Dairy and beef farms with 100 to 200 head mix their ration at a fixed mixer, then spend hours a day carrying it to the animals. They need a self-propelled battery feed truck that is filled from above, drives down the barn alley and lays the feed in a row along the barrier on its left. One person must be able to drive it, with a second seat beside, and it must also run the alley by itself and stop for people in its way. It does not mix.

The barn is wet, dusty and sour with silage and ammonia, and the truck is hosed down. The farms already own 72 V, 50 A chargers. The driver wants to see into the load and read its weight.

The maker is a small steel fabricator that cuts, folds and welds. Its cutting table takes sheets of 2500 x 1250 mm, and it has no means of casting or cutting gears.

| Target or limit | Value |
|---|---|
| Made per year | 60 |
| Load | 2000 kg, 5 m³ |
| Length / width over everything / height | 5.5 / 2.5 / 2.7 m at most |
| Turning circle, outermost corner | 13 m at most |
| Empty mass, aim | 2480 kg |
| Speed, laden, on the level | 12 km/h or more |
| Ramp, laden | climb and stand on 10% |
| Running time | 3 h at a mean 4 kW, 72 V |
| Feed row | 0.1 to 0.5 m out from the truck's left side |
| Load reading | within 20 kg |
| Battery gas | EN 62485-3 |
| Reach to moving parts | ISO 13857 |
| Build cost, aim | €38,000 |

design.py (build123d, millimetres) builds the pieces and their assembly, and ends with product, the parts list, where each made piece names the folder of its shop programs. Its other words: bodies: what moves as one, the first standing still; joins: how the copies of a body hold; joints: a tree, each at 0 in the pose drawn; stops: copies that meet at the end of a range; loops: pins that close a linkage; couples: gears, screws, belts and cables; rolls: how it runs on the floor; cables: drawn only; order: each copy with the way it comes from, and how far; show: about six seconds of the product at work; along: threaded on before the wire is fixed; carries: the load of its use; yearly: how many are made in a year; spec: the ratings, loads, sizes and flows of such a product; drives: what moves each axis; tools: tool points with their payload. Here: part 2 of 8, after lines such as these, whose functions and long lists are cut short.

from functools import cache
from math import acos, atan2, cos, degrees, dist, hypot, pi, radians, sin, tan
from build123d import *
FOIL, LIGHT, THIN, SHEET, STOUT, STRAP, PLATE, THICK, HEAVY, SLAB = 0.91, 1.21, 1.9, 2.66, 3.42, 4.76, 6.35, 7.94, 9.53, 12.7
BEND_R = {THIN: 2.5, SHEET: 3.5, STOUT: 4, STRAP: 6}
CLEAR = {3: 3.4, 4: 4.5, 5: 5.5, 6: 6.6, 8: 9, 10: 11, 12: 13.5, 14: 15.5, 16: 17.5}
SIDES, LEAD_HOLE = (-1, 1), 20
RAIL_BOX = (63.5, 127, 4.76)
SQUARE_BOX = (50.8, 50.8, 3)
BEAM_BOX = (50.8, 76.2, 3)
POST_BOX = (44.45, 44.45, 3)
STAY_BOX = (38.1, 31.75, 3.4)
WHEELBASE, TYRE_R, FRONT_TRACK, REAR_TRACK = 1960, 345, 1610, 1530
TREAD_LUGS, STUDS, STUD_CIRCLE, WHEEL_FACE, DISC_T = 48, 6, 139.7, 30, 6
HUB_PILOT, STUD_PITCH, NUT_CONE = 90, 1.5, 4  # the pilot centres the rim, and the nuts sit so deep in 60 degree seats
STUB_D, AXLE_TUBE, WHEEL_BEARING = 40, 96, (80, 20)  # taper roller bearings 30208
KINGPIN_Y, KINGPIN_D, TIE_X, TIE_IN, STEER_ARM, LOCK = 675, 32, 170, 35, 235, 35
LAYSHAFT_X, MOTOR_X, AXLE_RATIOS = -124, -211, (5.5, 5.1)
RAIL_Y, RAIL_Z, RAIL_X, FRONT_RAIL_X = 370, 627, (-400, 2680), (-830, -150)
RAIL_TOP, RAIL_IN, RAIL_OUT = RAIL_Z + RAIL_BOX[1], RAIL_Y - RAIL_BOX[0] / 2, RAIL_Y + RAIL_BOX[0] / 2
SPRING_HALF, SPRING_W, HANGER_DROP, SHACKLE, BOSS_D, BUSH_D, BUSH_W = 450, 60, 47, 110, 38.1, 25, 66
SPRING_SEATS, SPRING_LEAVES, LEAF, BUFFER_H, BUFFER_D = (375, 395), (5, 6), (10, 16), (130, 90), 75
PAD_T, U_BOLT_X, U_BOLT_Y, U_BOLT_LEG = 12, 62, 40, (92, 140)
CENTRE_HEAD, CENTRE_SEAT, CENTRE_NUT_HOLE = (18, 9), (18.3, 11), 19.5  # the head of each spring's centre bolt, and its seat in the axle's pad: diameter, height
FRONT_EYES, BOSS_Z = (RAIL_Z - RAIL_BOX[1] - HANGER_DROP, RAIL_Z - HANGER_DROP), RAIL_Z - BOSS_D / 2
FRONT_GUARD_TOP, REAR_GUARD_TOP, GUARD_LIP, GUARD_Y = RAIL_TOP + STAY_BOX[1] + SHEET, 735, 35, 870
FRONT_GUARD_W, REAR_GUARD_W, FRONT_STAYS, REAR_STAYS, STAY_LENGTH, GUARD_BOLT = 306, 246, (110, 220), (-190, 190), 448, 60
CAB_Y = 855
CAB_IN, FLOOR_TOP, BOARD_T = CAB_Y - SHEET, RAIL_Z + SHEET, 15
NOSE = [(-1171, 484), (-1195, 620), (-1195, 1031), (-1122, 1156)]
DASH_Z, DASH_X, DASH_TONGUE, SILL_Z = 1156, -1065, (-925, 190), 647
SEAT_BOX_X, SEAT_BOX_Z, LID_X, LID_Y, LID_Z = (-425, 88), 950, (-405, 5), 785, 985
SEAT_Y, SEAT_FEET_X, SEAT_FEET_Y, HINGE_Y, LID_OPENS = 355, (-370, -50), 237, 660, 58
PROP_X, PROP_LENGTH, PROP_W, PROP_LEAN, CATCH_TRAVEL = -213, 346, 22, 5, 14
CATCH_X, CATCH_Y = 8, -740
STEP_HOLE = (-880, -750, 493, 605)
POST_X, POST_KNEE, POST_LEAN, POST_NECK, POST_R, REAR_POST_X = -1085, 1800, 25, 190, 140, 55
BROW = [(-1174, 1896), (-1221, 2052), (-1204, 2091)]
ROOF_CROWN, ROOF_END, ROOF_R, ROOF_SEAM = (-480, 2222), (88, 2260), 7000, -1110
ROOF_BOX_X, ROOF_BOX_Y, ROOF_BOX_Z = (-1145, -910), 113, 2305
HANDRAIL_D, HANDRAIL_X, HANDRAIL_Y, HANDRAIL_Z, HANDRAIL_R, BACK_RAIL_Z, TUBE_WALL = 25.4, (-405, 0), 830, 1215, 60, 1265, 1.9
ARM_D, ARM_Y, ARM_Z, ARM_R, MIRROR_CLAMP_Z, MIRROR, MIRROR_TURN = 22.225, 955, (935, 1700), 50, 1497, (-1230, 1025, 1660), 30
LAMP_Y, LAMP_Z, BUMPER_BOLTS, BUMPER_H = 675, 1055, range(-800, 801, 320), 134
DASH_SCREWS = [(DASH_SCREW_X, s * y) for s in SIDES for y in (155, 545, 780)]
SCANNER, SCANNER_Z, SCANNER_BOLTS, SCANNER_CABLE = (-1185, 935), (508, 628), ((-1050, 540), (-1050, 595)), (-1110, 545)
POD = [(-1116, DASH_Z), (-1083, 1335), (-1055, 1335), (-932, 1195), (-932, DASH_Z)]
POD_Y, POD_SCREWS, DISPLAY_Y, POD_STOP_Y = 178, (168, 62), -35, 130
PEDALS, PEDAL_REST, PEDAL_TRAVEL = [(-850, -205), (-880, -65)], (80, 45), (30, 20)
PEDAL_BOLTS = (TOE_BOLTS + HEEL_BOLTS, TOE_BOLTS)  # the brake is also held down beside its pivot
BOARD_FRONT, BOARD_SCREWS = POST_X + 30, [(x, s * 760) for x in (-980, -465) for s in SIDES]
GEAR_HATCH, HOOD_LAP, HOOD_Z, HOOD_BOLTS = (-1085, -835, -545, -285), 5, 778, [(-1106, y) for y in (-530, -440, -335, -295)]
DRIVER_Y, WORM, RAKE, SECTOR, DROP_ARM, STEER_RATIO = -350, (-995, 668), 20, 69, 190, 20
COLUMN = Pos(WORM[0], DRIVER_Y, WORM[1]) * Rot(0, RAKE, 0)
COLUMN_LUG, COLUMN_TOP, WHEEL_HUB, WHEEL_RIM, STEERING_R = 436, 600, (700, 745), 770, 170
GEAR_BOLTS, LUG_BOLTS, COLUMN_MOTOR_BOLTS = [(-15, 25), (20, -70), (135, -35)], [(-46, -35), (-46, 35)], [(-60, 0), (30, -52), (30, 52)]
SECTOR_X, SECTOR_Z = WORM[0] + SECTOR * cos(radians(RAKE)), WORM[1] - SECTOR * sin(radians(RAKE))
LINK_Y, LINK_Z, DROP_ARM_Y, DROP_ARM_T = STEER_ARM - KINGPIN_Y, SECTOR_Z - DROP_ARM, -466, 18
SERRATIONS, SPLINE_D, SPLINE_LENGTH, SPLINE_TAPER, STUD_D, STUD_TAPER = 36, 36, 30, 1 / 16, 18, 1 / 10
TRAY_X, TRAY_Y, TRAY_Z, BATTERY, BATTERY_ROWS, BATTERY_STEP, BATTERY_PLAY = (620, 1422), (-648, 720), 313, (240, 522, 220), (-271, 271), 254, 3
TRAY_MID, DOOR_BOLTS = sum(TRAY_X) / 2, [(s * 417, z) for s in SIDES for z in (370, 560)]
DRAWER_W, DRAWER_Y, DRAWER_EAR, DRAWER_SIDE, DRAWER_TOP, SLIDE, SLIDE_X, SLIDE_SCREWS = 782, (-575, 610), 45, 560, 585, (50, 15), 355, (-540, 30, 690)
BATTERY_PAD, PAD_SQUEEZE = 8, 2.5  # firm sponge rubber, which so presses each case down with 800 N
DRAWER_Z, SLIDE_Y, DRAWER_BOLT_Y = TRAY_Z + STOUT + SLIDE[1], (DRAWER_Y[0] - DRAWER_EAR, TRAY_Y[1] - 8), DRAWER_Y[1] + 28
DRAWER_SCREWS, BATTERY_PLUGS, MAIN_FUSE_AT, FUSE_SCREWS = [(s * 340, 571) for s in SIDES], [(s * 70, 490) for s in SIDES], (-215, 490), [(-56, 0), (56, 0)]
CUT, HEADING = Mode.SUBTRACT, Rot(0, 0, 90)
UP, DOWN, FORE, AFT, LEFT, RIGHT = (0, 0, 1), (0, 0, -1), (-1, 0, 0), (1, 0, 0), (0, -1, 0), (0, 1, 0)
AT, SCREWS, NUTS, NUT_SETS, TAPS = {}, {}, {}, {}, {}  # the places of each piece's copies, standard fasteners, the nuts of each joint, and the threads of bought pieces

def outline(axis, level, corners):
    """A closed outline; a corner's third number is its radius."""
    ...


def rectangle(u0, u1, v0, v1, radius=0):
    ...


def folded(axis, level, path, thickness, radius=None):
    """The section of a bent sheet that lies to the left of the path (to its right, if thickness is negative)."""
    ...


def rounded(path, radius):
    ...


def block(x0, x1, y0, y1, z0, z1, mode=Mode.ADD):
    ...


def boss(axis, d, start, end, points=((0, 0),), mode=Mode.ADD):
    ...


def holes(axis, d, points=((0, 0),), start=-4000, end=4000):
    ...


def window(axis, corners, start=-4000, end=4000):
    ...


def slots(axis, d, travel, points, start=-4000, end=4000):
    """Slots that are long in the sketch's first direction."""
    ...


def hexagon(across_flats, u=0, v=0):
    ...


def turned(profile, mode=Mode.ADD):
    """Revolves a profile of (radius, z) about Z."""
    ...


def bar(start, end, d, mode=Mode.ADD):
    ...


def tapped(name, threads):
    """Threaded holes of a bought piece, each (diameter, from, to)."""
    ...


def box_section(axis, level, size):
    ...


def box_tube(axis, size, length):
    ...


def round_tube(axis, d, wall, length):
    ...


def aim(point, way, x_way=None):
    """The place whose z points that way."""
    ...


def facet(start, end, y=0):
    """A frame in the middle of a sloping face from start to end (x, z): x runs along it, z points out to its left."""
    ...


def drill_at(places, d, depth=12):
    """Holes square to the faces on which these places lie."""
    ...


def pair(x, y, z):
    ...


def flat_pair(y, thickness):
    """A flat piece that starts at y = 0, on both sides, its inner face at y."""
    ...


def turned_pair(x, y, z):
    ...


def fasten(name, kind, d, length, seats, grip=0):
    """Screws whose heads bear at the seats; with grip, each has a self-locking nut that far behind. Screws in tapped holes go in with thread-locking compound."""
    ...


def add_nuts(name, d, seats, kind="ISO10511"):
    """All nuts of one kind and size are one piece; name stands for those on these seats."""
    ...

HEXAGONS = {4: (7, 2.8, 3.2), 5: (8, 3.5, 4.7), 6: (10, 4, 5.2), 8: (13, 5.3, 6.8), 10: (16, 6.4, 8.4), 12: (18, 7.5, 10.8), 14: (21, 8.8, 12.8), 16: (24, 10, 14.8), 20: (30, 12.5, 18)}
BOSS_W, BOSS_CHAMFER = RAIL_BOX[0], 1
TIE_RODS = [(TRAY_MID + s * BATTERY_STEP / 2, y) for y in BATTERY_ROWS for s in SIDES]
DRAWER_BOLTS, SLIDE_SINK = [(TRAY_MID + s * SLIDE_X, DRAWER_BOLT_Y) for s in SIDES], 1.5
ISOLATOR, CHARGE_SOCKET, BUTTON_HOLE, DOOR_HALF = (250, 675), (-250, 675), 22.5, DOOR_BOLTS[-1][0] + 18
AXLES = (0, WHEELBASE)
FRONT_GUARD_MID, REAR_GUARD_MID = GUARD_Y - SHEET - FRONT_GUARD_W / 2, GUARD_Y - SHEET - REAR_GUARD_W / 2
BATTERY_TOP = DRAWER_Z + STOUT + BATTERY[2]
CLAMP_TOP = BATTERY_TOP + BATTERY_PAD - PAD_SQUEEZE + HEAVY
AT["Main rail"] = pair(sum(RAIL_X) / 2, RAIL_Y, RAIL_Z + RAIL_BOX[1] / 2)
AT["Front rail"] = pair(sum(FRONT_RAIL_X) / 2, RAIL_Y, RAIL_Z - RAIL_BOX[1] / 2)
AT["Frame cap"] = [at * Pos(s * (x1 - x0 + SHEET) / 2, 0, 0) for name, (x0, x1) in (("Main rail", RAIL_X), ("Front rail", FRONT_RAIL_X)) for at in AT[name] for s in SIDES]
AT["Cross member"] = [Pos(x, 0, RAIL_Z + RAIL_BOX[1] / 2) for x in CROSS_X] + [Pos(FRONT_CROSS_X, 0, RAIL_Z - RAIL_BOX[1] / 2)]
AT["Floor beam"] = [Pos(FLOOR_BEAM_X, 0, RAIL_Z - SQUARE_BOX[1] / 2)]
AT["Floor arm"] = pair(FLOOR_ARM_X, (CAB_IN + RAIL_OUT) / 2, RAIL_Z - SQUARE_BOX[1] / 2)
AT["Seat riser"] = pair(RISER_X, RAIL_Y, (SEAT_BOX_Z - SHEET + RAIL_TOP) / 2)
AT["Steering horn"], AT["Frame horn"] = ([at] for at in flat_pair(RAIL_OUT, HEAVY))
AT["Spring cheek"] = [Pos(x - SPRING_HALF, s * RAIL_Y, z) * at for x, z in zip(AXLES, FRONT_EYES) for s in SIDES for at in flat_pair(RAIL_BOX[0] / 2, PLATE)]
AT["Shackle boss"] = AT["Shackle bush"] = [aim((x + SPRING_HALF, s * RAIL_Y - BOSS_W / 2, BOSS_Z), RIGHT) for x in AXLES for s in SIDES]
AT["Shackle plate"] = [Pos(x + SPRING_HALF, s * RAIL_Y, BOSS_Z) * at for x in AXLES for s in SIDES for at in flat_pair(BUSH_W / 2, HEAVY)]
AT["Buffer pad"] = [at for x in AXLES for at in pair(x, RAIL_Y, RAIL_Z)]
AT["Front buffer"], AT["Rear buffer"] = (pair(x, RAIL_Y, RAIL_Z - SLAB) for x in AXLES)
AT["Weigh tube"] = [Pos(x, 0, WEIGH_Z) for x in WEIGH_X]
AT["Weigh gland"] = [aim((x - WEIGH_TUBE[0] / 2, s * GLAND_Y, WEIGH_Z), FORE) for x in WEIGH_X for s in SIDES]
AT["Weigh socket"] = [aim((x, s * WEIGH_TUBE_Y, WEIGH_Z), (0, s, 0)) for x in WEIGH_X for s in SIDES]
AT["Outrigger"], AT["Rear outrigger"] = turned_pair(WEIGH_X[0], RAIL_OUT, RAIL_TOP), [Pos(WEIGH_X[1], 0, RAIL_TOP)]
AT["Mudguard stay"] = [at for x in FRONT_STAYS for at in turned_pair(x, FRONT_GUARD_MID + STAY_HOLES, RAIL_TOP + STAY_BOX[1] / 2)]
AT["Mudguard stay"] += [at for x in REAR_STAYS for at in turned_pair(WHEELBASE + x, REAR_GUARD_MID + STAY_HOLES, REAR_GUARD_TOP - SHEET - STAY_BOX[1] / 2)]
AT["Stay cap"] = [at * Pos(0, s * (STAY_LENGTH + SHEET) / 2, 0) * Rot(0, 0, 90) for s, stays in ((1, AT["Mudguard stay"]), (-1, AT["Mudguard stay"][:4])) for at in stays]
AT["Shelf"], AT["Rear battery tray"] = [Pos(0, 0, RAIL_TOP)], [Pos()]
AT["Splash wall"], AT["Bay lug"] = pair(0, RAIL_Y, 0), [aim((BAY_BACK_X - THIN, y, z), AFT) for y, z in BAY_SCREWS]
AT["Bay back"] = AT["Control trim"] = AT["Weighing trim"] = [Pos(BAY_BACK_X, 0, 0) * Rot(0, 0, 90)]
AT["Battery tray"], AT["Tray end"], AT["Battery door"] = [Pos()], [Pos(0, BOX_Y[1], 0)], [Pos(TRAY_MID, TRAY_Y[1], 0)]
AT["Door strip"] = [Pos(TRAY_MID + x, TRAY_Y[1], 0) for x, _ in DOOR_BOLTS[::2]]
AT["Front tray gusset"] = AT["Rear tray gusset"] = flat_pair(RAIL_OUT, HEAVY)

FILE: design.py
AT["Switch panel"], AT["Battery rod"] = [Pos(TRAY_MID, 0, 0)], [Pos(x, y, DRAWER_Z + STOUT) for x, y in TIE_RODS]
AT["Battery stop"] = [Pos(TRAY_MID, sum(BATTERY_ROWS) / 2 + k * (BATTERY_ROWS[1] - BATTERY_ROWS[0]), DRAWER_Z + STOUT) for k in (-1, 0, 1)]
AT["Battery pad"], AT["Battery clamp"] = ([Pos(TRAY_MID, y, BATTERY_TOP - PAD_SQUEEZE + z) for y in BATTERY_ROWS] for z in (0, BATTERY_PAD))
AT["Battery drawer"], AT["Battery lid"], AT["Drawer slide"] = [Pos()], [Pos(TRAY_MID, 0, 0)], [Pos(x, 0, TRAY_Z + STOUT) for x, _ in DRAWER_BOLTS]
AT["Drawer back"], AT["Drawer front"] = [Pos(TRAY_MID, DRAWER_Y[0] - STRAP, 0)], [Pos(TRAY_MID, DRAWER_Y[1], 0)]
AT["Front mudguard"], AT["Rear mudguard"] = pair(0, FRONT_GUARD_MID, 0), pair(WHEELBASE, REAR_GUARD_MID, 0)
AT["Front mudguard lip"] = flat_pair(GUARD_Y - SHEET, SHEET)
AT["Rear mudguard lip"] = [Pos(WHEELBASE, 0, 0) * at for at in AT["Front mudguard lip"]]
fasten("Mudguard bolt", "ISO4017", 8, 45, [at * Pos(x, s * GUARD_BOLT, z) for name, stays, z in (("Front mudguard", FRONT_STAYS, FRONT_GUARD_TOP), ("Rear mudguard", REAR_STAYS, REAR_GUARD_TOP)) for at in AT[name] for x in stays for s in SIDES],
       SHEET + STAY_BOX[1])
fasten("Door bolt", "ISO4017", 8, 12, [aim((TRAY_MID + x, TRAY_Y[1] + SHEET, z), RIGHT) for x, z in DOOR_BOLTS])
fasten("Bay screw", "ISO4017", 6, 10, [at * Pos(0, 0, THIN) for at in AT["Bay lug"]])
add_nuts("Battery clamp nut", 10, [Pos(x, y, CLAMP_TOP) for x, y in TIE_RODS])
fasten("Slide screw", "ISO10642", 6, 30, [Pos(x, y, DRAWER_Z - SLIDE_SINK) for x, _ in DRAWER_BOLTS for y in SLIDE_SCREWS], DRAWER_Z - SLIDE_SINK - TRAY_Z)
fasten("Drawer bolt", "ISO4017", 10, 40, [Pos(x, y, DRAWER_Z + STOUT) for x, y in DRAWER_BOLTS], DRAWER_Z + STOUT - TRAY_Z)
fasten("Battery lid screw", "ISO7380", 5, 8, [aim((TRAY_MID + x, y + s * (STRAP + THIN), z), (0, s, 0)) for s, y in zip(SIDES, DRAWER_Y) for x, z in DRAWER_SCREWS])


# Springs
def leaf_spring(axle):
    """A stepped pack of leaves with a bushed eye at each end; its origin is the middle of its seat, where the centre bolt's head locates the axle."""
    leaves, leaf, seat = SPRING_LEAVES[axle], LEAF[axle], SPRING_SEATS[axle]
    eyes = [(-SPRING_HALF, FRONT_EYES[axle] - seat), (SPRING_HALF, BOSS_Z - SHACKLE - seat)]
    tops, unders = [], []
    for x, z in eyes:
        rise = [(x / SPRING_HALF * (90 + (SPRING_HALF - 90) * k / leaves), leaves * leaf + (z - 14 - leaves * leaf) * (k / leaves) ** 1.6) for k in range(leaves + 1)]
        tops.append(rise)
        unders.append([(u, v - (leaves - k) * leaf) for k in range(leaves) for u, v in rise[k:k + 2]])
    with BuildPart() as spring:
        extrude(outline("Y", -SPRING_W / 2, tops[0][::-1] + tops[1] + unders[1][::-1] + unders[0]), SPRING_W)
        for eye, width in zip(eyes, (RAIL_BOX[0], BUSH_W)):
            boss("Y", 46, -SPRING_W / 2, SPRING_W / 2, [eye])
            boss("Y", 30, -width / 2, width / 2, [eye])
        holes("Y", 16.2, eyes)
        boss("Z", CENTRE_HEAD[0], -CENTRE_HEAD[1], 0)
        chamfer(spring.faces().sort_by(Axis.Z)[0].edges(), BOSS_CHAMFER)
        extrude(outline("Z", leaves * leaf, hexagon(HEXAGONS[10][0])), HEXAGONS[10][2])
        boss("Z", 10, 0, leaves * leaf + HEAVY)
    return spring.part


def make_front_spring():
    return leaf_spring(0)


def make_rear_spring():
    return leaf_spring(1)


def make_spring_plate():
    """Lies on the pack round the centre bolt's nut, under both U-bolts, and takes the buffer's blows."""
    with BuildPart() as plate:
        extrude(outline("Z", -HEAVY, rectangle(-U_BOLT_X - 20, U_BOLT_X + 20, 1 - SPRING_W / 2, SPRING_W / 2 - 1, 8)), HEAVY)
        holes("Z", CENTRE_NUT_HOLE)
    return plate.part


def u_bolt(name, leg):
    TAPS[name] = [(True, 14, (0, s * U_BOLT_Y, 40 - leg), (0, s * U_BOLT_Y, -leg)) for s in SIDES]
    with BuildPart() as bolt:
        with BuildLine(Plane.YZ) as line:
            FilletPolyline((-U_BOLT_Y, -leg), (-U_BOLT_Y, 7), (U_BOLT_Y, 7), (U_BOLT_Y, -leg), radius=10)
        with BuildSketch(Plane((0, -U_BOLT_Y, -leg))):
            Circle(7)
        sweep(path=line.line)
    return bolt.part


def make_front_u_bolt():
    return u_bolt("Front U bolt", U_BOLT_LEG[0])


def make_rear_u_bolt():
    return u_bolt("Rear U bolt", U_BOLT_LEG[1])


AT["Front spring"], AT["Rear spring"] = (pair(x, RAIL_Y, z) for x, z in zip(AXLES, SPRING_SEATS))
PACK_TOPS = [seat + leaves * leaf + HEAVY for seat, leaves, leaf in zip(SPRING_SEATS, SPRING_LEAVES, LEAF)]
AT["Spring plate"] = [at for x, z in zip(AXLES, PACK_TOPS) for at in pair(x, RAIL_Y, z)]
AT["Front U bolt"], AT["Rear U bolt"] = ([at for s in SIDES for at in pair(x + s * U_BOLT_X, RAIL_Y, z)] for x, z in zip(AXLES, PACK_TOPS))
add_nuts("U bolt nut", 14, [aim((x + a * U_BOLT_X, s * RAIL_Y + b * U_BOLT_Y, z - PAD_T), DOWN) for x, z in zip(AXLES, SPRING_SEATS) for a in SIDES for s in SIDES for b in SIDES])
fasten("Spring eye bolt", "ISO4017", 16, 100, [aim((x - SPRING_HALF, s * (RAIL_OUT + PLATE), z), (0, s, 0)) for x, z in zip(AXLES, FRONT_EYES) for s in SIDES], RAIL_BOX[0] + 2 * PLATE)
fasten("Shackle bolt", "ISO4017", 16, 110, [aim((x + SPRING_HALF, s * (RAIL_Y + BUSH_W / 2 + HEAVY), z), (0, s, 0)) for x in AXLES for s in SIDES for z in (BOSS_Z, BOSS_Z - SHACKLE)], BUSH_W + 2 * HEAVY)

# Wheels and hubs: z points outward from the tyre's middle
STUD_SPOTS = [(STUD_CIRCLE / 2 * sin(2 * pi * k / STUDS), STUD_CIRCLE / 2 * cos(2 * pi * k / STUDS)) for k in range(STUDS)]


def make_tyre():
    outer = [(203, 44), (203, 57, 3), (224, 57), (232, 74, 8), (280, 92, 80), (338, 82, 14), (TYRE_R, 30), (TYRE_R, 22), (TYRE_R - 9, 21), (TYRE_R - 9, 15), (TYRE_R, 14)]
    inner = [(226, 44), (280, 80, 30), (322, 60, 25)]
    with BuildPart() as lug_gap:
        extrude(outline("Y", -6, [(TYRE_R - 10, 32), (TYRE_R + 5, 32), (TYRE_R + 5, 96), (308, 96), (316, 80), (330, 72)]), 12)
    with BuildPart() as tyre:
        turned(outer + [(r, -z, *rest) for r, z, *rest in outer[::-1]] + [(r, -z, *rest) for r, z, *rest in inner] + inner[::-1])
        with PolarLocations(0, TREAD_LUGS):
            add([lug_gap.part, Rot(0, 0, 180 / TREAD_LUGS) * Rot(180, 0, 0) * lug_gap.part], mode=CUT)
    return tyre.part


def nut_cone(mode):
    Cone(7.5, 7.5 + NUT_CONE * tan(radians(30)), NUT_CONE, align=(Align.CENTER, Align.CENTER, Align.MAX), mode=mode)


def make_wheel_nut():
    with BuildPart() as nut:
        extrude(outline("Z", 0, hexagon(21)), 15)
        nut_cone(Mode.ADD)
        tapped("Wheel nut", [(14, (0, 0, 15), (0, 0, -NUT_CONE))])
    return nut.part


def make_rim():
    face = WHEEL_FACE + DISC_T
    with BuildPart() as rim:
        revolve(folded("Y", 0, [(221, -68), (221, -57), (203, -57), (203, -25), (184, -15), (184, 22), (203, 32), (203, 57), (221, 57), (221, 68)], 4, 2), Axis.Z)
        revolve(folded("Y", 0, [(HUB_PILOT / 2 + 0.1, face), (98, face), (112, face + 10), (130, face + 10), (160, 14), (182, 14)], -DISC_T, 8), Axis.Z)
        holes("Z", 15, STUD_SPOTS)
        with Locations(*((x, y, face) for x, y in STUD_SPOTS)):
            nut_cone(CUT)
        bar((-128, 128, 22), (-118, 118, 58), 9)  # valve
    return rim.part


def drum_and_studs(name):
    TAPS[name] = [(True, 14, (x, y, WHEEL_FACE), (x, y, WHEEL_FACE + 36)) for x, y in STUD_SPOTS]
    turned([(0, 10), (132, 10), (132, -70), (140, -70), (140, 18, 6), (95, 18), (95, WHEEL_FACE), (HUB_PILOT / 2, WHEEL_FACE), (HUB_PILOT / 2, 72, 3), (34, 72), (34, 105, 10), (0, 105)])
    boss("Z", 14, WHEEL_FACE, WHEEL_FACE + 36, STUD_SPOTS)


def make_front_hub():
    seat, width = WHEEL_BEARING[0] / 2 + 0.05, WHEEL_BEARING[1] + 0.1
    with BuildPart() as hub:
        drum_and_studs("Front hub")
        boss("Z", 108, -60, 10)
        turned([(0, -60), (seat, -60), (seat, width - 58), (35, width - 58), (35, 38 - width), (seat, 38 - width), (seat, 40), (30, 40), (30, 98), (0, 98)], CUT)
    return hub.part


def make_wheel_bearing():
    bore, outer, width = STUB_D / 2 + 0.05, WHEEL_BEARING[0] / 2, WHEEL_BEARING[1]
    with BuildPart() as bearing:
        turned([(bore, 0), (27, 0), (27, 2), (34, 2), (34, 0), (outer, 0, 1), (outer, width, 1), (34, width), (34, width - 2), (27, width - 2), (27, width), (bore, width)])
    return bearing.part


def make_front_brake():
    with BuildPart() as brake:
        turned([(110, -73), (131.5, -73), (131.5, -5), (110, -5)])  # shoes
        block(-30, 30, -140, 140, -73, 0, CUT)
        turned([(AXLE_TUBE / 2, -78), (144, -78, 2), (144, -73), (AXLE_TUBE / 2, -73)])  # back plate
        boss("X", 28, -34, 34, [(-111, -50)])  # wheel cylinder
        boss("Z", 14, -90, -50, [(0, -112)])
    return brake.part


def spring_pads(seat):
    for s in SIDES:
        block(-85, 85, s * RAIL_Y - 55, s * RAIL_Y + 55, seat - TYRE_R - PAD_T, seat - TYRE_R)
        holes("Z", 15, [(a * U_BOLT_X, s * RAIL_Y + b * U_BOLT_Y) for a in SIDES for b in SIDES])
        holes("Z", CENTRE_SEAT[0], [(0, s * RAIL_Y)], seat - TYRE_R - CENTRE_SEAT[1])


# Front axle
def make_front_axle_beam():
    with BuildPart() as beam:
        extrude(outline("Y", 48 - KINGPIN_Y, [(-30, -64), (30, -64), (30, -52), (8, -46), (8, 0), (30, 6), (30, 18), (-30, 18), (-30, 6), (-8, 0), (-8, -46), (-30, -52)]), 2 * KINGPIN_Y - 96)
        for s in SIDES:
            block(-18, 18, s * (KINGPIN_Y - 110), s * KINGPIN_Y, -40, 34)
            boss("Z", 60, -40, 40, [(0, s * KINGPIN_Y)])
            holes("Z", KINGPIN_D - 0.04, [(0, s * KINGPIN_Y)])
        spring_pads(SPRING_SEATS[0])
    return beam.part


def make_kingpin():
    with BuildPart() as pin:
        boss("Z", KINGPIN_D, -75, 75)
    return pin.part


def knuckle(s):
    """Fork, stub axle and tie-rod arm about the kingpin; s is the side."""
    out = FRONT_TRACK / 2 - KINGPIN_Y
    with BuildPart() as part:
        extrude(outline("Z", -75, rectangle(-30, 30, *sorted((-s * 30, s * (out - 80))), 14)), 150)
        block(-40, 40, -s * 40, s * 33, -40.1, 40.1, CUT)
        for d, start, end in ((AXLE_TUBE, -82, -62), (54, -62, -58), (STUB_D, -58, 52), (54, 38, 52)):
            boss("Y", d, s * (out + start), s * (out + end))
        extrude(outline("Z", -75, [(0, 20), (0, -20), (TIE_X, -s * TIE_IN - 14), (TIE_X, -s * TIE_IN + 14)]), 20)
        boss("Z", 42, -75, -55, [(TIE_X, -s * TIE_IN)])
        holes("Z", 20.1, [(TIE_X, -s * TIE_IN)])
        if s < 0:  # steering arm with its ball
            extrude(outline("Z", 50, [(-24, 0), (24, 0), (15, STEER_ARM + 16, 14), (-15, STEER_ARM + 16, 14)]), 25)
            boss("Z", 16, 75, LINK_Z - TYRE_R, [(0, STEER_ARM)])
            with Locations((0, STEER_ARM, LINK_Z - TYRE_R)):
                Sphere(15)
        holes("Z", KINGPIN_D + 0.1)
    return part.part


def make_left_knuckle():
    return knuckle(-1)


def make_right_knuckle():
    return knuckle(1)


def make_tie_rod():
    ends = [(0, s * (KINGPIN_Y - TIE_IN)) for s in SIDES]
    with BuildPart() as rod:
        boss("Y", 24, ends[0][1], ends[1][1], [(0, -90)])
        for d, start, end in ((44, -105, -75.1), (20, -75.1, -54.9), (30, -54.9, -46)):
            boss("Z", d, start, end, ends)
    return rod.part


def make_drag_link():
    """From the drop arm's ball, at its origin, to the steering arm's."""
    with BuildPart() as link:
        boss("X", 24, 0, -SECTOR_X)
        boss("Y", 44, -10, 20)
        boss("Z", 44, -10, 20, [(-SECTOR_X, 0)])
        with Locations((0, 0, 0), (-SECTOR_X, 0, 0)):
            Sphere(15.05, mode=CUT)
        holes("Y", 26, start=-12, end=0)
        holes("Z", 26, [(-SECTOR_X, 0)], -12, 0)
    return link.part


def stud_taper(y, z, mode):
    """The ball stud's cone, which narrows from y through the drop arm."""
    with Locations(aim((0, y - DROP_ARM_T / 2, z), LEFT)):
        Cone(STUD_D / 2, (STUD_D - STUD_TAPER * DROP_ARM_T) / 2, DROP_ARM_T, mode=mode)


def make_ball_stud():
    seat = DROP_ARM_Y - LINK_Y
    TAPS["Ball stud"] = [(True, 14, (0, seat - DROP_ARM_T + 1, 0), (0, seat - DROP_ARM_T - 20, 0))]
    with BuildPart() as stud:
        Sphere(15)
        boss("Y", 16, 0, seat)
        stud_taper(seat, 0, Mode.ADD)
        holes("Y", STUD_D, end=seat - DROP_ARM_T + 1)  # the nut draws the cone home
        boss("Y", 14, seat, seat - DROP_ARM_T - 20)
    return stud.part


# Rear axle and traction motor
def make_rear_axle_housing():
    end = REAR_TRACK / 2 - 20
    with BuildPart() as housing:
        boss("Y", AXLE_TUBE, -end, end)
        extrude(outline("Y", -190, rectangle(MOTOR_X - 110, 120, -120, 120, 108)), 140)
        for s in SIDES:
            block(-30, 30, s * RAIL_Y - 25, s * RAIL_Y + 25, 0, SPRING_SEATS[1] - TYRE_R)
        spring_pads(SPRING_SEATS[1])
        window("Y", rectangle(MOTOR_X - 30, 110, -110, 110, 100), -178, -62)
        holes("Y", STUB_D + 20)
        for s in SIDES:
            holes("Y", WHEEL_BEARING[0], start=s * (end - WHEEL_BEARING[1]), end=s * end)
        holes("Y", 30.1, [(LAYSHAFT_X, 0)], -186, -54)
        holes("Y", 25.1, [(MOTOR_X, 0)], -100, -40)
    return housing.part


def half_shaft(name, length):
    with BuildPart() as shaft:
        drum_and_studs(name)
        boss("Z", STUB_D, -length, 10)
        for x, y in hexagon(66):  # the heads of the drive flange's bolts
            extrude(outline("Z", 68, hexagon(11, x, y)), 14)
    return shaft.part


def make_left_half_shaft():
    return half_shaft("Left half shaft", REAR_TRACK / 2 - 121)


def make_right_half_shaft():
    return half_shaft("Right half shaft", REAR_TRACK / 2 + 119)


def make_differential():
    with BuildPart() as gear:
        boss("Y", 208, -170, -135)
        boss("Y", 96, -170, -70)
        holes("Y", STUB_D + 0.1, start=-120)
        holes("Y", STUB_D)
    return gear.part


def make_layshaft():
    with BuildPart() as shaft:
        for d, start, end in ((30, -185.9, -54.1), (38, -172, -110), (144, -110, -80)):
            boss("Y", d, start, end)
    return shaft.part


def make_traction_stator():
    with BuildPart() as stator:
        turned([(12.55, 0), (108, 0), (108, 14), (100, 14), (100, 246), (104, 246), (104, 260, 4), (12.55, 260), (12.55, 240), (80, 240), (80, 210), (56, 210), (56, 50), (80, 50), (80, 20), (12.55, 20)])
        block(-45, 45, -135, -95, 70, 190)  # terminal box
    return stator.part


def make_traction_rotor():
    with BuildPart() as rotor:
        for d, start, end in ((28, -60, -28), (25, -28, 370), (110, 50, 210), (170, 282, 292)):  # pinion, shaft, magnets, brake disc
            boss("Z", d, start, end)
    return rotor.part


def make_motor_brake():
    with BuildPart() as brake:
        turned([(13, 260), (108, 260), (108, 350, 4), (13, 350), (13, 292.3), (88, 292.3), (88, 281.7), (13, 281.7)])
    return brake.part


def make_motor_encoder():
    with BuildPart() as encoder:
        boss("Z", 60, 350, 380)
        holes("Z", 26, end=372)
    return encoder.part


WHEELS = [Pos(x, 0, TYRE_R) * at * Rot(-90, 0, 0) for x, track in zip(AXLES, (FRONT_TRACK, REAR_TRACK)) for at in turned_pair(0, track / 2, 0)]
AT["Tyre"] = AT["Rim"] = WHEELS
AT["Front brake"], AT["Rear brake"] = WHEELS[:2], WHEELS[2:]
AT["Front hub"], AT["Left half shaft"], AT["Right half shaft"] = WHEELS[:2], WHEELS[2:3], WHEELS[3:]
AT["Wheel bearing"] = [at * Pos(0, 0, z) for at in WHEELS[:2] for z in (-58, 38 - WHEEL_BEARING[1])]
AT["Axle bearing"] = [at * Pos(0, 0, -40) for at in WHEELS[2:]]
AT["Front axle beam"], AT["Tie rod"], AT["Kingpin"] = [Pos(0, 0, TYRE_R)], [Pos(TIE_X, 0, TYRE_R)], pair(0, KINGPIN_Y, TYRE_R)
AT["Left knuckle"], AT["Right knuckle"] = ([at] for at in AT["Kingpin"])
AT["Drag link"] = AT["Ball stud"] = [Pos(SECTOR_X, LINK_Y, LINK_Z)]
AT["Rear axle housing"] = AT["Differential"] = [Pos(WHEELBASE, 0, TYRE_R)]
AT["Layshaft"] = [Pos(WHEELBASE + LAYSHAFT_X, 0, TYRE_R)]
AT["Traction stator"] = AT["Traction rotor"] = AT["Motor brake"] = AT["Motor encoder"] = [Pos(WHEELBASE + MOTOR_X, -50, TYRE_R) * Rot(-90, 0, 0)]
AT["Wheel nut"] = [at * Pos(x, y, WHEEL_FACE + DISC_T) for at in WHEELS for x, y in STUD_SPOTS]
make_axle_bearing, make_rear_brake = make_wheel_bearing, make_front_brake

# Steering gear, in the column's frame
GEAR_FACE, COLUMN_HEX = -RAIL_OUT - DRIVER_Y, 19


def make_steering_gear():
    with BuildPart() as case:
        extrude(outline("Y", GEAR_FACE, [(-38, 45, 12), (-38, -20, 12), (0, -92, 12), (156, -55, 12), (156, 0, 12), (110, 45, 12)]), 16)
        boss("Y", 120, GEAR_FACE, 45, [(SECTOR, 0)])
        boss("Z", 72, -62, 90)
        boss("Z", 50, 90, COLUMN_TOP)
        boss("Z", 150, COLUMN_TOP - 10, COLUMN_TOP)
        extrude(outline("Z", COLUMN_LUG, rectangle(-62, 0, -50, 50, 8)), 10)
        holes("Y", 98, [(SECTOR, 0)], -20.1, 20.1)
        holes("Y", 36.1, [(SECTOR, 0)], -100, 36)
        holes("Z", 42, start=-40.1, end=40.1)
        holes("Z", 24.1, start=-54)
        holes("Z", CLEAR[8], LUG_BOLTS, COLUMN_LUG, COLUMN_LUG + 10)
        holes("Z", CLEAR[8], COLUMN_MOTOR_BOLTS, COLUMN_TOP - 10, COLUMN_TOP)
        tapped("Steering gear", [(12, (x, GEAR_FACE, z), (x, GEAR_FACE + 19, z)) for x, z in GEAR_BOLTS])
    return case.part


def make_steering_shaft():
    TAPS["Steering shaft"] = [(True, 16, (0, 0, WHEEL_HUB[1] - 1), (0, 0, WHEEL_HUB[1] + 22))]
    with BuildPart() as shaft:
        boss("Z", 24, -53, COLUMN_TOP + 12)
        boss("Z", 40, -40, 40)  # worm
        extrude(outline("Z", COLUMN_TOP, hexagon(COLUMN_HEX)), WHEEL_HUB[1] - COLUMN_TOP - 1)
        boss("Z", 16, COLUMN_TOP, WHEEL_HUB[1] + 22)
    return shaft.part


def taper_serration(y, length, mode):
    """The sector shaft's teeth, which narrow from y toward the left. At the drive's peak their flanks bear 35 MPa."""
    def teeth(along):
        tip = (SPLINE_D - SPLINE_TAPER * along) / 2 - 0.1
        return outline("Y", y - along, [((tip - k % 2) * cos(k * pi / SERRATIONS), (tip - k % 2) * sin(k * pi / SERRATIONS)) for k in range(2 * SERRATIONS)])

    loft([teeth(0), teeth(length)], ruled=True, mode=mode)


def make_sector_shaft():
    nut = DROP_ARM_Y - DROP_ARM_T - DRIVER_Y
    TAPS["Sector shaft"] = [(True, 20, (0, nut + 1, 0), (0, nut - 26, 0))]
    with BuildPart() as shaft:
        boss("Y", 96, -20, 20)
        boss("Y", SPLINE_D, nut + SPLINE_LENGTH, 35)
        taper_serration(nut + SPLINE_LENGTH, SPLINE_LENGTH - 1, Mode.ADD)
        boss("Y", 20, nut - 26, nut + 1)
    return shaft.part


def make_drop_arm():
    with BuildPart() as arm:
        extrude(outline("Y", -DROP_ARM_T, [(-24, 0), (-14, -DROP_ARM), (14, -DROP_ARM), (24, 0)]), DROP_ARM_T)
        boss("Y", 62, -DROP_ARM_T, SPLINE_LENGTH - DROP_ARM_T)
        boss("Y", 40, -DROP_ARM_T, 0, [(0, -DROP_ARM)])
        taper_serration(SPLINE_LENGTH - DROP_ARM_T, SPLINE_LENGTH, CUT)
        stud_taper(0, -DROP_ARM, CUT)
    return arm.part


def make_column_stator():
    with BuildPart() as stator:
        turned([(20.05, 0), (85, 0, 4), (85, 24), (82, 24), (82, 38), (85, 38), (85, 88, 22), (20.05, 88), (20.05, 76), (50, 76), (50, 22), (20.05, 22)])
        tapped("Column stator", [(8, (x, y, 0), (x, y, 15)) for x, y in COLUMN_MOTOR_BOLTS])
    return stator.part


def make_column_rotor():
    with BuildPart() as rotor:
        boss("Z", 40, 12, WHEEL_HUB[0] - COLUMN_TOP)
        boss("Z", 98, 22.1, 75.9)
        window("Z", hexagon(COLUMN_HEX + 0.05))
    return rotor.part


def make_steering_wheel():
    rim = WHEEL_RIM - WHEEL_HUB[0]
    with BuildPart() as wheel:
        turned([(0, 0), (38, 0), (55, 40), (55, 66, 10), (22, 66), (22, WHEEL_HUB[1] - WHEEL_HUB[0]), (0, WHEEL_HUB[1] - WHEEL_HUB[0])])
        turned(rectangle(STEERING_R - 15, STEERING_R + 15, rim - 15, rim + 15, 14))
        for angle in (-75, 75, 180):
            bar((38 * cos(radians(angle)), 38 * sin(radians(angle)), 46), (STEERING_R * cos(radians(angle)), STEERING_R * sin(radians(angle)), rim), 20)
        window("Z", hexagon(COLUMN_HEX + 0.05))
    return wheel.part


def make_column_bracket():
    front = (DASH_TONGUE[0] - WORM[0] - (COLUMN_LUG - STRAP) * sin(radians(RAKE))) / cos(radians(RAKE))
    with BuildPart() as bracket:
        extrude(outline("Z", -STRAP, [(front, -70), (-30, -50, 5), (-30, 50, 5), (front, 70)]), STRAP)
        holes("Z", CLEAR[8], LUG_BOLTS)
    return bracket.part


AT["Steering gear"] = AT["Steering shaft"] = [COLUMN]
AT["Column stator"] = AT["Column rotor"] = [COLUMN * Pos(0, 0, COLUMN_TOP)]
AT["Steering wheel"], AT["Column bracket"] = [COLUMN * Pos(0, 0, WHEEL_HUB[0])], [COLUMN * Pos(0, 0, COLUMN_LUG)]
AT["Sector shaft"], AT["Drop arm"] = [Pos(SECTOR_X, DRIVER_Y, SECTOR_Z)], [Pos(SECTOR_X, DROP_ARM_Y, SECTOR_Z)]
fasten("Steering gear bolt", "ISO4017", 12, 25, [COLUMN * aim((x, GEAR_FACE - HEAVY, z), LEFT) for x, z in GEAR_BOLTS])
fasten("Column bolt", "ISO4017", 8, 25, [COLUMN * Pos(x, y, COLUMN_LUG + 10) for x, y in LUG_BOLTS], 10 + STRAP)
fasten("Column motor bolt", "ISO4017", 8, 20, [COLUMN * aim((x, y, COLUMN_TOP - 10), DOWN) for x, y in COLUMN_MOTOR_BOLTS])
add_nuts("Steering wheel nut", 16, [COLUMN * Pos(0, 0, WHEEL_HUB[1])])
add_nuts("Drop arm nut", 20, [aim((SECTOR_X, DROP_ARM_Y - DROP_ARM_T, SECTOR_Z), LEFT)])
add_nuts("Ball stud nut", 14, [aim((SECTOR_X, DROP_ARM_Y - DROP_ARM_T, LINK_Z), LEFT)])


# Cab
OUTER_R, THIN_OUTER_R = BEND_R[SHEET] + SHEET, BEND_R[THIN] + THIN
POST_Y, REAR_POST_Y = CAB_IN - POST_BOX[1] / 2, CAB_IN - SQUARE_BOX[1] / 2
BUMPER_FACE = facet(NOSE[0], NOSE[1])
BUMPER_SEATS = [BUMPER_FACE * Pos(-48, y, 0) for y in BUMPER_BOLTS]
LAMP_SLOPE = atan2(NOSE[3][0] - NOSE[2][0], NOSE[3][1] - NOSE[2][1])
LAMP_WAY = Vector(-cos(LAMP_SLOPE), 0, sin(LAMP_SLOPE))
AT["Work lamp"] = pair(NOSE[2][0] + (LAMP_Z - NOSE[2][1]) * tan(LAMP_SLOPE), LAMP_Y, LAMP_Z)
LAMP_LEADS, DASH_HOLE_X = [at * aim(Vector(sin(LAMP_SLOPE), 0, cos(LAMP_SLOPE)) * 45, LAMP_WAY) for at in AT["Work lamp"]], -1060


def roof_height(x):
    """The roof's outer face, on its straight front part."""
    return BROW[2][1] + (x - BROW[2][0]) * (ROOF_CROWN[1] - BROW[2][1]) / (ROOF_CROWN[0] - BROW[2][0])


def make_cab_side():
    x0, x1, z0, z1 = STEP_HOLE
    with BuildPart() as side:
        extrude(outline("Y", 0, [*rounded([*NOSE, (DASH_X, DASH_Z)], OUTER_R), (DASH_X, SILL_Z, 40), (SEAT_BOX_X[0], SILL_Z, 6), (SEAT_BOX_X[0], SEAT_BOX_Z, OUTER_R), (SEAT_BOX_X[1], SEAT_BOX_Z, OUTER_R),
                                 (SEAT_BOX_X[1], 915), (30, 905, 6), (26, 847, 6), (-190, 770, 380), (-374, 497, 20), (-696, 460, 200), (-983, 455, 200)]), SHEET)
        window("Y", [(x0, z0, 8), (x1, z0, 8), (x1, z1, (x1 - x0) / 2), (x0, z1, (x1 - x0) / 2)])
        holes("Y", CLEAR[8], SCANNER_BOLTS)
        holes("Y", LEAD_HOLE, [SCANNER_CABLE])
    return side.part


def make_nose():
    tongue_x, tongue_y = DASH_TONGUE
    with BuildPart() as nose:
        extrude(folded("Y", -CAB_IN, [*NOSE, (tongue_x, DASH_Z), (tongue_x, DASH_Z - 70)], -SHEET), 2 * CAB_IN)
        for s in SIDES:  # the dash is a narrow ledge, but for the tongue under the pod
            block(DASH_X, 0, DRIVER_Y + s * tongue_y, s * CAB_Y, 1000, 1200, CUT)
            block(POST_X - POST_BOX[0] / 2, 0, s * (CAB_IN - POST_BOX[1]), s * CAB_Y, 1000, 1200, CUT)
        drill_at(BUMPER_SEATS, CLEAR[8])
        drill_at([aim(at.position, LAMP_WAY) for at in AT["Work lamp"]], CLEAR[8])
        drill_at(LAMP_LEADS, LAMP_HOLE)
        holes("Z", LOOM_HOLE, [(DASH_HOLE_X, DRIVER_Y)], 1100)
        holes("Z", CLEAR[6], DASH_SCREWS, 1100)
    return nose.part

def make_bumper():
    with BuildPart() as bumper:
        extrude(outline("Z", 0, rectangle(-BUMPER_H / 2 - 2, BUMPER_H / 2 - 2, -CAB_Y, CAB_Y, 5)), SHEET)
        holes("Z", CLEAR[8], [(-48, y) for y in BUMPER_BOLTS])
    return bumper.part


PEDAL_HOLES = [(u + x, v + y) for (u, v), bolts in zip(PEDALS, PEDAL_BOLTS) for x, y in bolts]
LOOM_X, LOOM_Y, LOOM_HOLE, LAMP_HOLE = -1085, (-640, -170, 640, -240), 50, 12


def make_cab_floor():
    with BuildPart() as floor:
        extrude(outline("Z", 0, rectangle(NOSE[1][0] + SHEET, SEAT_BOX_X[0] + 15, -CAB_IN, CAB_IN)), SHEET)
        window("Z", rectangle(*GEAR_HATCH, 15))
        holes("Z", CLEAR[6], PEDAL_HOLES + BOARD_SCREWS + HOOD_BOLTS)
        holes("Z", LOOM_HOLE, [(LOOM_X, y) for y in LOOM_Y])
    return floor.part


def make_floor_board():
    front, rear, side = BOARD_FRONT, SEAT_BOX_X[0] - 5, CAB_IN - 4
    _, back, left, right = GEAR_HATCH
    with BuildPart() as board:
        extrude(outline("Z", 0, [(front, -side, 10), (rear, -side, 10), (rear, side, 10), (front, side, 10), (front, right, 10), (back, right, 15), (back, left, 15), (front, left, 10)]), BOARD_T)
        holes("Z", CLEAR[6], PEDAL_HOLES + BOARD_SCREWS)
    return board.part


def make_seat_box():
    front, rear = SEAT_BOX_X
    with BuildPart() as box:
        extrude(folded("Y", -CAB_IN, [(front, FLOOR_TOP), (front, SEAT_BOX_Z), (rear, SEAT_BOX_Z), (rear, SEAT_BOX_Z - 35)], -SHEET), 2 * CAB_IN)
        window("Z", rectangle(-370, -110, -300, 300, 20), SEAT_BOX_Z - 10)  # hatch over the computer
        holes("Z", LEAD_HOLE, [(REAR_POST_X, REAR_POST_Y)], SEAT_BOX_Z - 10)
    return box.part


LID = [(LID_X[0], SEAT_BOX_Z), (LID_X[0], LID_Z), (LID_X[1], LID_Z), (LID_X[1], SEAT_BOX_Z)]
SEAT_RAILS = [s * SEAT_Y + t * SEAT_FEET_Y for s in SIDES for t in SIDES]
HINGE = (LID_X[0] - 8, SEAT_BOX_Z + 8)
PROP_Y, PROP_Z, CATCH_Z = LID_Y - PROP_W / 2 - PROP_LENGTH * sin(radians(PROP_LEAN)), SEAT_BOX_Z + PROP_W / 2, SEAT_BOX_Z + 12


def make_seat_lid():
    with BuildPart() as lid:
        extrude(folded("Y", -LID_Y, LID, -SHEET), 2 * LID_Y)
        holes("Z", CLEAR[8], [(x, y) for x in SEAT_FEET_X for y in SEAT_RAILS])
        holes("X", 11, [(CATCH_Y, CATCH_Z + 0.3)], LID_X[1] - 10)  # for the catch
    return lid.part


def make_lid_end():
    with BuildPart() as end:
        extrude(outline("Y", 0, rounded(LID, OUTER_R)), SHEET)
    return end.part


def make_lid_bar():
    with BuildPart() as strap:
        extrude(outline("Z", -HEAVY, rectangle(LID_X[0] + 12, LID_X[1] - 12, -20, 20, 3)), HEAVY)
        holes("Z", 8, [(x, 0) for x in SEAT_FEET_X])
    return strap.part


def make_lid_prop():
    """Swung up past upright, it leans on the lid's end and stands in the corner of its rear flange"""
    with BuildPart() as prop:
        extrude(outline("X", -STRAP / 2, rectangle(-PROP_LENGTH - PROP_W / 2, PROP_W / 2, -PROP_W / 2, PROP_W / 2, PROP_W / 2)), STRAP)
        holes("X", 8.3)
    return prop.part


def make_prop_lug():
    with BuildPart() as lug:
        extrude(outline("X", -STRAP / 2 - PLATE, [(-70, -PROP_W / 2), (30, -PROP_W / 2), (23, 13, 10), (-63, 13, 10)]), PLATE)
        holes("X", 8.3)
    return lug.part


def make_catch_body():
    with BuildPart() as body:
        extrude(outline("X", 0, [(-12, -12), (12, -12), (12, 12, 5), (-12, 12, 5)]), 50)
        holes("X", 10.1)
        slots("Z", 6, CATCH_TRAVEL / 2, [(15 + CATCH_TRAVEL / 2, 0)], start=0)
    return body.part


def make_catch_bolt():
    with BuildPart() as bolt:
        boss("X", 10, -13, 42)
        boss("Z", 6, 0, 30, [(15, 0)])
        boss("Z", 16, 30, 50, [(15, 0)])
    return bolt.part


def make_hinge_pin_half():
    with BuildPart() as half:
        boss("Y", 15, -60, -0.1)
        block(-4, 4, -60, -0.1, -8, 0)
        boss("Y", 8, -1, 40)
    return half.part


def make_hinge_eye_half():
    with BuildPart() as half:
        boss("Y", 15, 0, 60)
        block(0, 8, 0, 60, -4, 4)
        holes("Y", 8.1, end=41)
    return half.part


def make_seat():
    with BuildPart() as cushion:
        extrude(outline("Y", -217, [(-527, 28, 12), (-150, 20, 10), (-150, 90, 10), (-527, 108, 30)]), 434)
        fillet([e for s in (0, -1) for e in cushion.faces().sort_by(Axis.Y)[s].edges()], 9)
    with BuildPart() as back:
        extrude(outline("Y", -212, [(-205, 85, 20), (-110, 70, 20), (-5, 565, 26), (-75, 580, 26), (-180, 250, 400)]), 424)
        fillet([e for s in (0, -1) for e in back.faces().sort_by(Axis.Y)[s].edges()], 18)
    with BuildPart() as seat:
        add([cushion.part, back.part])
        for s in SIDES:
            block(LID_X[0] + 10, SEAT_FEET_X[1] + 20, s * 170, s * 200, 0, 32)  # slides
            for x in SEAT_FEET_X:
                block(x - 18, x + 18, s * 170, s * (SEAT_FEET_Y + 15), 0, 5)
            extrude(outline("Y", s * 200, [(-260, 30, 8), (-100, 30, 20), (-75, 250, 14), (-115, 255, 14), (-165, 85), (-260, 75, 8)]), s * 21)  # recliner
            boss("Y", 20, s * 221, s * 227, [(-98, 232), (-112, 170)])  # its bolts
        boss("Y", 88, -245, -220, [(-135, 100)])
        holes("Z", CLEAR[8], [(x, s * SEAT_FEET_Y) for x in SEAT_FEET_X for s in SIDES], end=6)
    return seat.part


FRONT_POST = [(0, 0), (0, POST_KNEE - FLOOR_TOP), (-POST_NECK * sin(radians(POST_LEAN)), POST_KNEE - FLOOR_TOP + POST_NECK * cos(radians(POST_LEAN)))]


def make_front_post():
    with BuildPart() as post:
        with BuildLine(Plane.XZ) as line:
            FilletPolyline(*FRONT_POST, radius=POST_R)
        sweep(box_section("Z", 0, POST_BOX), line.line)
    return post.part


def under_roof(x):
    """The roof's inner face, on its straight rear part."""
    slope = (ROOF_END[1] - ROOF_CROWN[1]) / (ROOF_END[0] - ROOF_CROWN[0])
    return ROOF_END[1] - slope * (ROOF_END[0] - x) - THIN * hypot(1, slope)


POST_TOP, BEAM_TOP = (under_roof(REAR_POST_X - SQUARE_BOX[0] / 2 + corner) for corner in (0, 2 * BEAM_BOX[2]))
POST_OUTLET_Z = 2215  # the radio's lead leaves the post here


def make_rear_post():
    with BuildPart() as post:
        extrude(box_section("Z", SEAT_BOX_Z, SQUARE_BOX), POST_TOP - SEAT_BOX_Z)
        holes("X", LEAD_HOLE, [(0, POST_OUTLET_Z)], end=0)
    return post.part


def make_roof_beam():
    return box_tube("Y", BEAM_BOX, 2 * (CAB_IN - SQUARE_BOX[1]))


def make_back_rail():
    return round_tube("Y", HANDRAIL_D, TUBE_WALL, 2 * (CAB_IN - SQUARE_BOX[1]))


def bent_tube(plane, corners, radius, d):
    with BuildPart() as tube:
        with BuildLine(plane) as line:
            FilletPolyline(*corners, radius=radius)
        with BuildSketch(Plane(line.line @ 0, z_dir=line.line % 0)):
            Circle(d / 2)
            Circle(d / 2 - TUBE_WALL, mode=CUT)
        sweep(path=line.line)
    return tube.part


HANDRAIL = [(HANDRAIL_X[0], 0), (HANDRAIL_X[0], HANDRAIL_Z - SEAT_BOX_Z), (HANDRAIL_X[1], HANDRAIL_Z - SEAT_BOX_Z), (HANDRAIL_X[1], 0)]
MIRROR_ARM = [(CAB_Y - ARM_Y, ARM_Z[0]), (0, ARM_Z[0]), (0, ARM_Z[1]), (CAB_IN - ARM_Y, ARM_Z[1])]


def make_side_rail():
    return bent_tube(Plane.XZ, HANDRAIL, HANDRAIL_R, HANDRAIL_D)


def make_mirror_arm():
    with BuildPart() as arm:
        add(bent_tube(Plane.YZ, MIRROR_ARM, ARM_R, ARM_D))
        holes("X", CLEAR[6], [(0, MIRROR_CLAMP_Z)])
    return arm.part


def mirror_head(s, name):
    """Head, stalk and saddle of a mirror, about its saddle on the arm; s is the side."""
    x, y, z = MIRROR[0] - POST_X, s * (MIRROR[1] - ARM_Y), MIRROR[2] - MIRROR_CLAMP_Z
    with BuildPart() as shell:
        extrude(outline("X", 18, rectangle(-75, 75, -145, 145, 66)), 36)
        fillet(shell.faces().sort_by(Axis.X)[0].edges(), 16)
        extrude(outline("X", 12, rectangle(-42, 42, -112, 112, 40)), 8)
        window("X", rectangle(-69, 69, -139, 139, 60), 51, 60)
        boss("X", 44, -10, 14)
    with BuildPart() as head:
        with Locations(Pos(x, y, z) * Rot(0, 0, MIRROR_TURN)):
            add(shell.part)
        with BuildLine() as stalk:
            FilletPolyline((x, y, z), (x, y, 0), (-22, 0, 0), radius=30)
        with BuildSketch(Plane((x, y, z))):
            Circle(5.5)
        sweep(path=stalk.line)
        boss("X", 50, -36, 0)
        holes("Z", ARM_D, start=-40, end=40)
        tapped(name, [(6, (-ARM_D / 2 + 1, 0, 0), (-28, 0, 0))])
    return head.part


def make_left_mirror():
    return mirror_head(-1, "Left mirror")


def make_right_mirror():
    return mirror_head(1, "Right mirror")


def make_canopy_side():
    with BuildPart() as side:
        extrude(outline("Y", 0, [(*BROW[0], THIN_OUTER_R), (*BROW[1], THIN_OUTER_R), (*BROW[2], THIN_OUTER_R), (*ROOF_CROWN, ROOF_R + THIN), ROOF_END, (ROOF_END[0], 2184), (-440, 2145, 3700), (-1112, BROW[0][1], 30)]), SHEET)
    return side.part


def make_brow():
    x, z = BROW[0]
    with BuildPart() as brow:
        extrude(folded("Y", -CAB_IN, [(x + 40, z), *BROW, (ROOF_SEAM, roof_height(ROOF_SEAM))], -THIN), 2 * CAB_IN)
        for s in SIDES:  # the posts pass here
            with Locations(facet(BROW[0], BROW[1], s * CAB_IN) * Pos(-dist(BROW[0], BROW[1]) / 2 - 22, 0, 0)):
                Box(60, 2 * POST_BOX[1] + 4, 120, mode=CUT)
    return brow.part


def make_roof():
    with BuildPart() as roof:
        extrude(folded("Y", -CAB_IN, [(ROOF_SEAM, roof_height(ROOF_SEAM)), ROOF_CROWN, ROOF_END], -THIN, ROOF_R), 2 * CAB_IN)
        with Locations(facet((-1090, roof_height(-1090)), (-935, roof_height(-935)))):  # hatch into the roof box
            Box(155, 150, 10, mode=CUT)
    return roof.part


ROOF_BOX = [(ROOF_BOX_X[0], roof_height(ROOF_BOX_X[0] + THIN)), (ROOF_BOX_X[0], ROOF_BOX_Z), (ROOF_BOX_X[1] - 48, ROOF_BOX_Z), (ROOF_BOX_X[1], ROOF_BOX_Z - 40), (ROOF_BOX_X[1], roof_height(ROOF_BOX_X[1]))]
RADIO_X, RADIO_SCREWS, AERIAL = -1025, [(0, -40), (0, 40)], (60, 24)


def make_roof_box():
    with BuildPart() as box:
        extrude(folded("Y", -ROOF_BOX_Y, ROOF_BOX, -THIN), 2 * ROOF_BOX_Y)
        holes("Z", CLEAR[5], [(RADIO_X + x, y) for x, y in RADIO_SCREWS])
        holes("Z", AERIAL[0] + 1, [(RADIO_X, 0)])
    return box.part


def make_roof_box_side():
    with BuildPart() as side:
        extrude(outline("Y", 0, rounded([(ROOF_BOX_X[0], roof_height(ROOF_BOX_X[0])), *ROOF_BOX[1:]], THIN_OUTER_R)), THIN)
    return side.part


POD_FRONT, POD_SLOPE, DISPLAY_SCREWS = facet(POD[0], POD[1], DRIVER_Y), facet(POD[2], POD[3], DRIVER_Y), [(0, DISPLAY_Y + s * 100) for s in SIDES]


def make_pod():
    with BuildPart() as pod:
        extrude(folded("Y", DRIVER_Y - POD_Y, POD[1:], -THIN), 2 * POD_Y)
        with Locations(POD_SLOPE * Pos(0, DISPLAY_Y, 0)):
            Box(102, 172, 10, mode=CUT)
        drill_at([POD_SLOPE * Pos(x, y, 0) for x, y in DISPLAY_SCREWS], CLEAR[5])
        drill_at([POD_SLOPE * Pos(0, POD_STOP_Y, 0)], BUTTON_HOLE)
    return pod.part


def make_pod_side():
    with BuildPart() as side:
        extrude(outline("Y", 0, [POD[0], *rounded(POD[1:], THIN_OUTER_R)]), THIN)
    return side.part


def screw_strip(half_width, spacing):
    with BuildPart() as strip:
        extrude(outline("Z", -PLATE, rectangle(-spacing - 14, spacing + 14, -half_width, half_width)), PLATE)
        holes("Z", 5, [(s * spacing, 0) for s in SIDES])
    return strip.part


def make_pod_strip():
    return screw_strip(POD_Y - POD_SCREWS[0], POD_SCREWS[1])


def make_pod_cover():
    half = dist(POD[0], POD[1]) / 2
    with BuildPart() as cover:
        extrude(outline("Z", 0, rectangle(1 - half, half, -POD_Y - THIN, POD_Y + THIN, 3)), THIN)
        holes("Z", CLEAR[5], [(a * POD_SCREWS[1], b * POD_SCREWS[0]) for a in SIDES for b in SIDES])
    return cover.part


def make_work_lamp():
    TAPS["Work lamp"] = [(True, 8, (0, 0, 0), tuple(LAMP_WAY * -18))]
    with BuildPart() as lamp:
        extrude(outline("X", -52, rectangle(-46, 46, 2, 80, 10)), 42)
        boss("X", 22, -54, -52, [(y, z) for y in (-27, 0, 27) for z in (25, 57)])  # six lenses
        bar((0, 0, 0), LAMP_WAY * 12, 30)
        bar((0, 0, 0), LAMP_WAY * -18, 8)
    return lamp.part


def make_scanner_back():
    with BuildPart() as back:
        extrude(outline("Y", 0, rectangle(SCANNER[0] + 10, -1020, SCANNER_Z[0] - 10, SCANNER_Z[1] + 10, 8)), STRAP)
        holes("Y", CLEAR[8], SCANNER_BOLTS)
        holes("Y", LEAD_HOLE + 12, [SCANNER_CABLE])  # clears the grommet
    return back.part


SCANNER_SCREWS = [(-25, 0), (25, 0)]


def scanner_shelf(screws):
    inner = CAB_Y + STRAP - SCANNER[1]
    with BuildPart() as shelf:
        extrude(outline("Z", -SLAB / 2, [(160, inner), (160, inner + 35, 10), (50, -inner, 70), (inner, -inner, -inner), (inner, inner, -inner)]), SLAB)
        if screws:
            holes("Z", CLEAR[5], screws)
    return shelf.part


def make_scanner_base():
    return scanner_shelf(SCANNER_SCREWS)


def make_scanner_roof():
    return scanner_shelf([])


def make_scanner():
    with BuildPart() as scanner:
        turned([(0, 0), (50, 0), (50, 16, 2), (47, 16), (47, 68), (50, 68), (50, 84, 5), (0, 84)])
        tapped("Scanner", [(5, (x, y, 0), (x, y, 10)) for x, y in SCANNER_SCREWS])
    return scanner.part


# The brake's lever is 6:1. A foot of 500 N puts 10.5 MPa in the 19 mm cylinder and 4200 N m on the drums, which slows the laden truck by 2.5 m/s2
PEDAL_PIVOT, BRAKE_PAD, PUSH_ROD, CYLINDER_X = 22, 240, 40, (-190, -75)
PEDAL_EAR_Y, PEDAL_EAR_T, PEDAL_EAR_Z = 30.1, 6, PEDAL_PIVOT + 12


def pedal_base(k, front, stop):
    """Foot, ears, and the block between front and stop on which the pressed pedal rests"""
    pressed = radians(PEDAL_REST[k] - PEDAL_TRAVEL[k])
    extrude(outline("Z", 0, rectangle(-150, 45, -64, 64, 10)), 6)
    block(front, stop, -30, 30, 0, PEDAL_PIVOT - stop * tan(pressed) - 6 / cos(pressed))
    for s in SIDES:
        extrude(outline("Y", s * PEDAL_EAR_Y, [(-16, 0), (16, 0), (12, PEDAL_EAR_Z, 10), (-12, PEDAL_EAR_Z, 10)]), s * PEDAL_EAR_T)
    boss("Y", 10, -36, 36, [(0, PEDAL_PIVOT)])
    holes("Z", CLEAR[6], PEDAL_BOLTS[k])
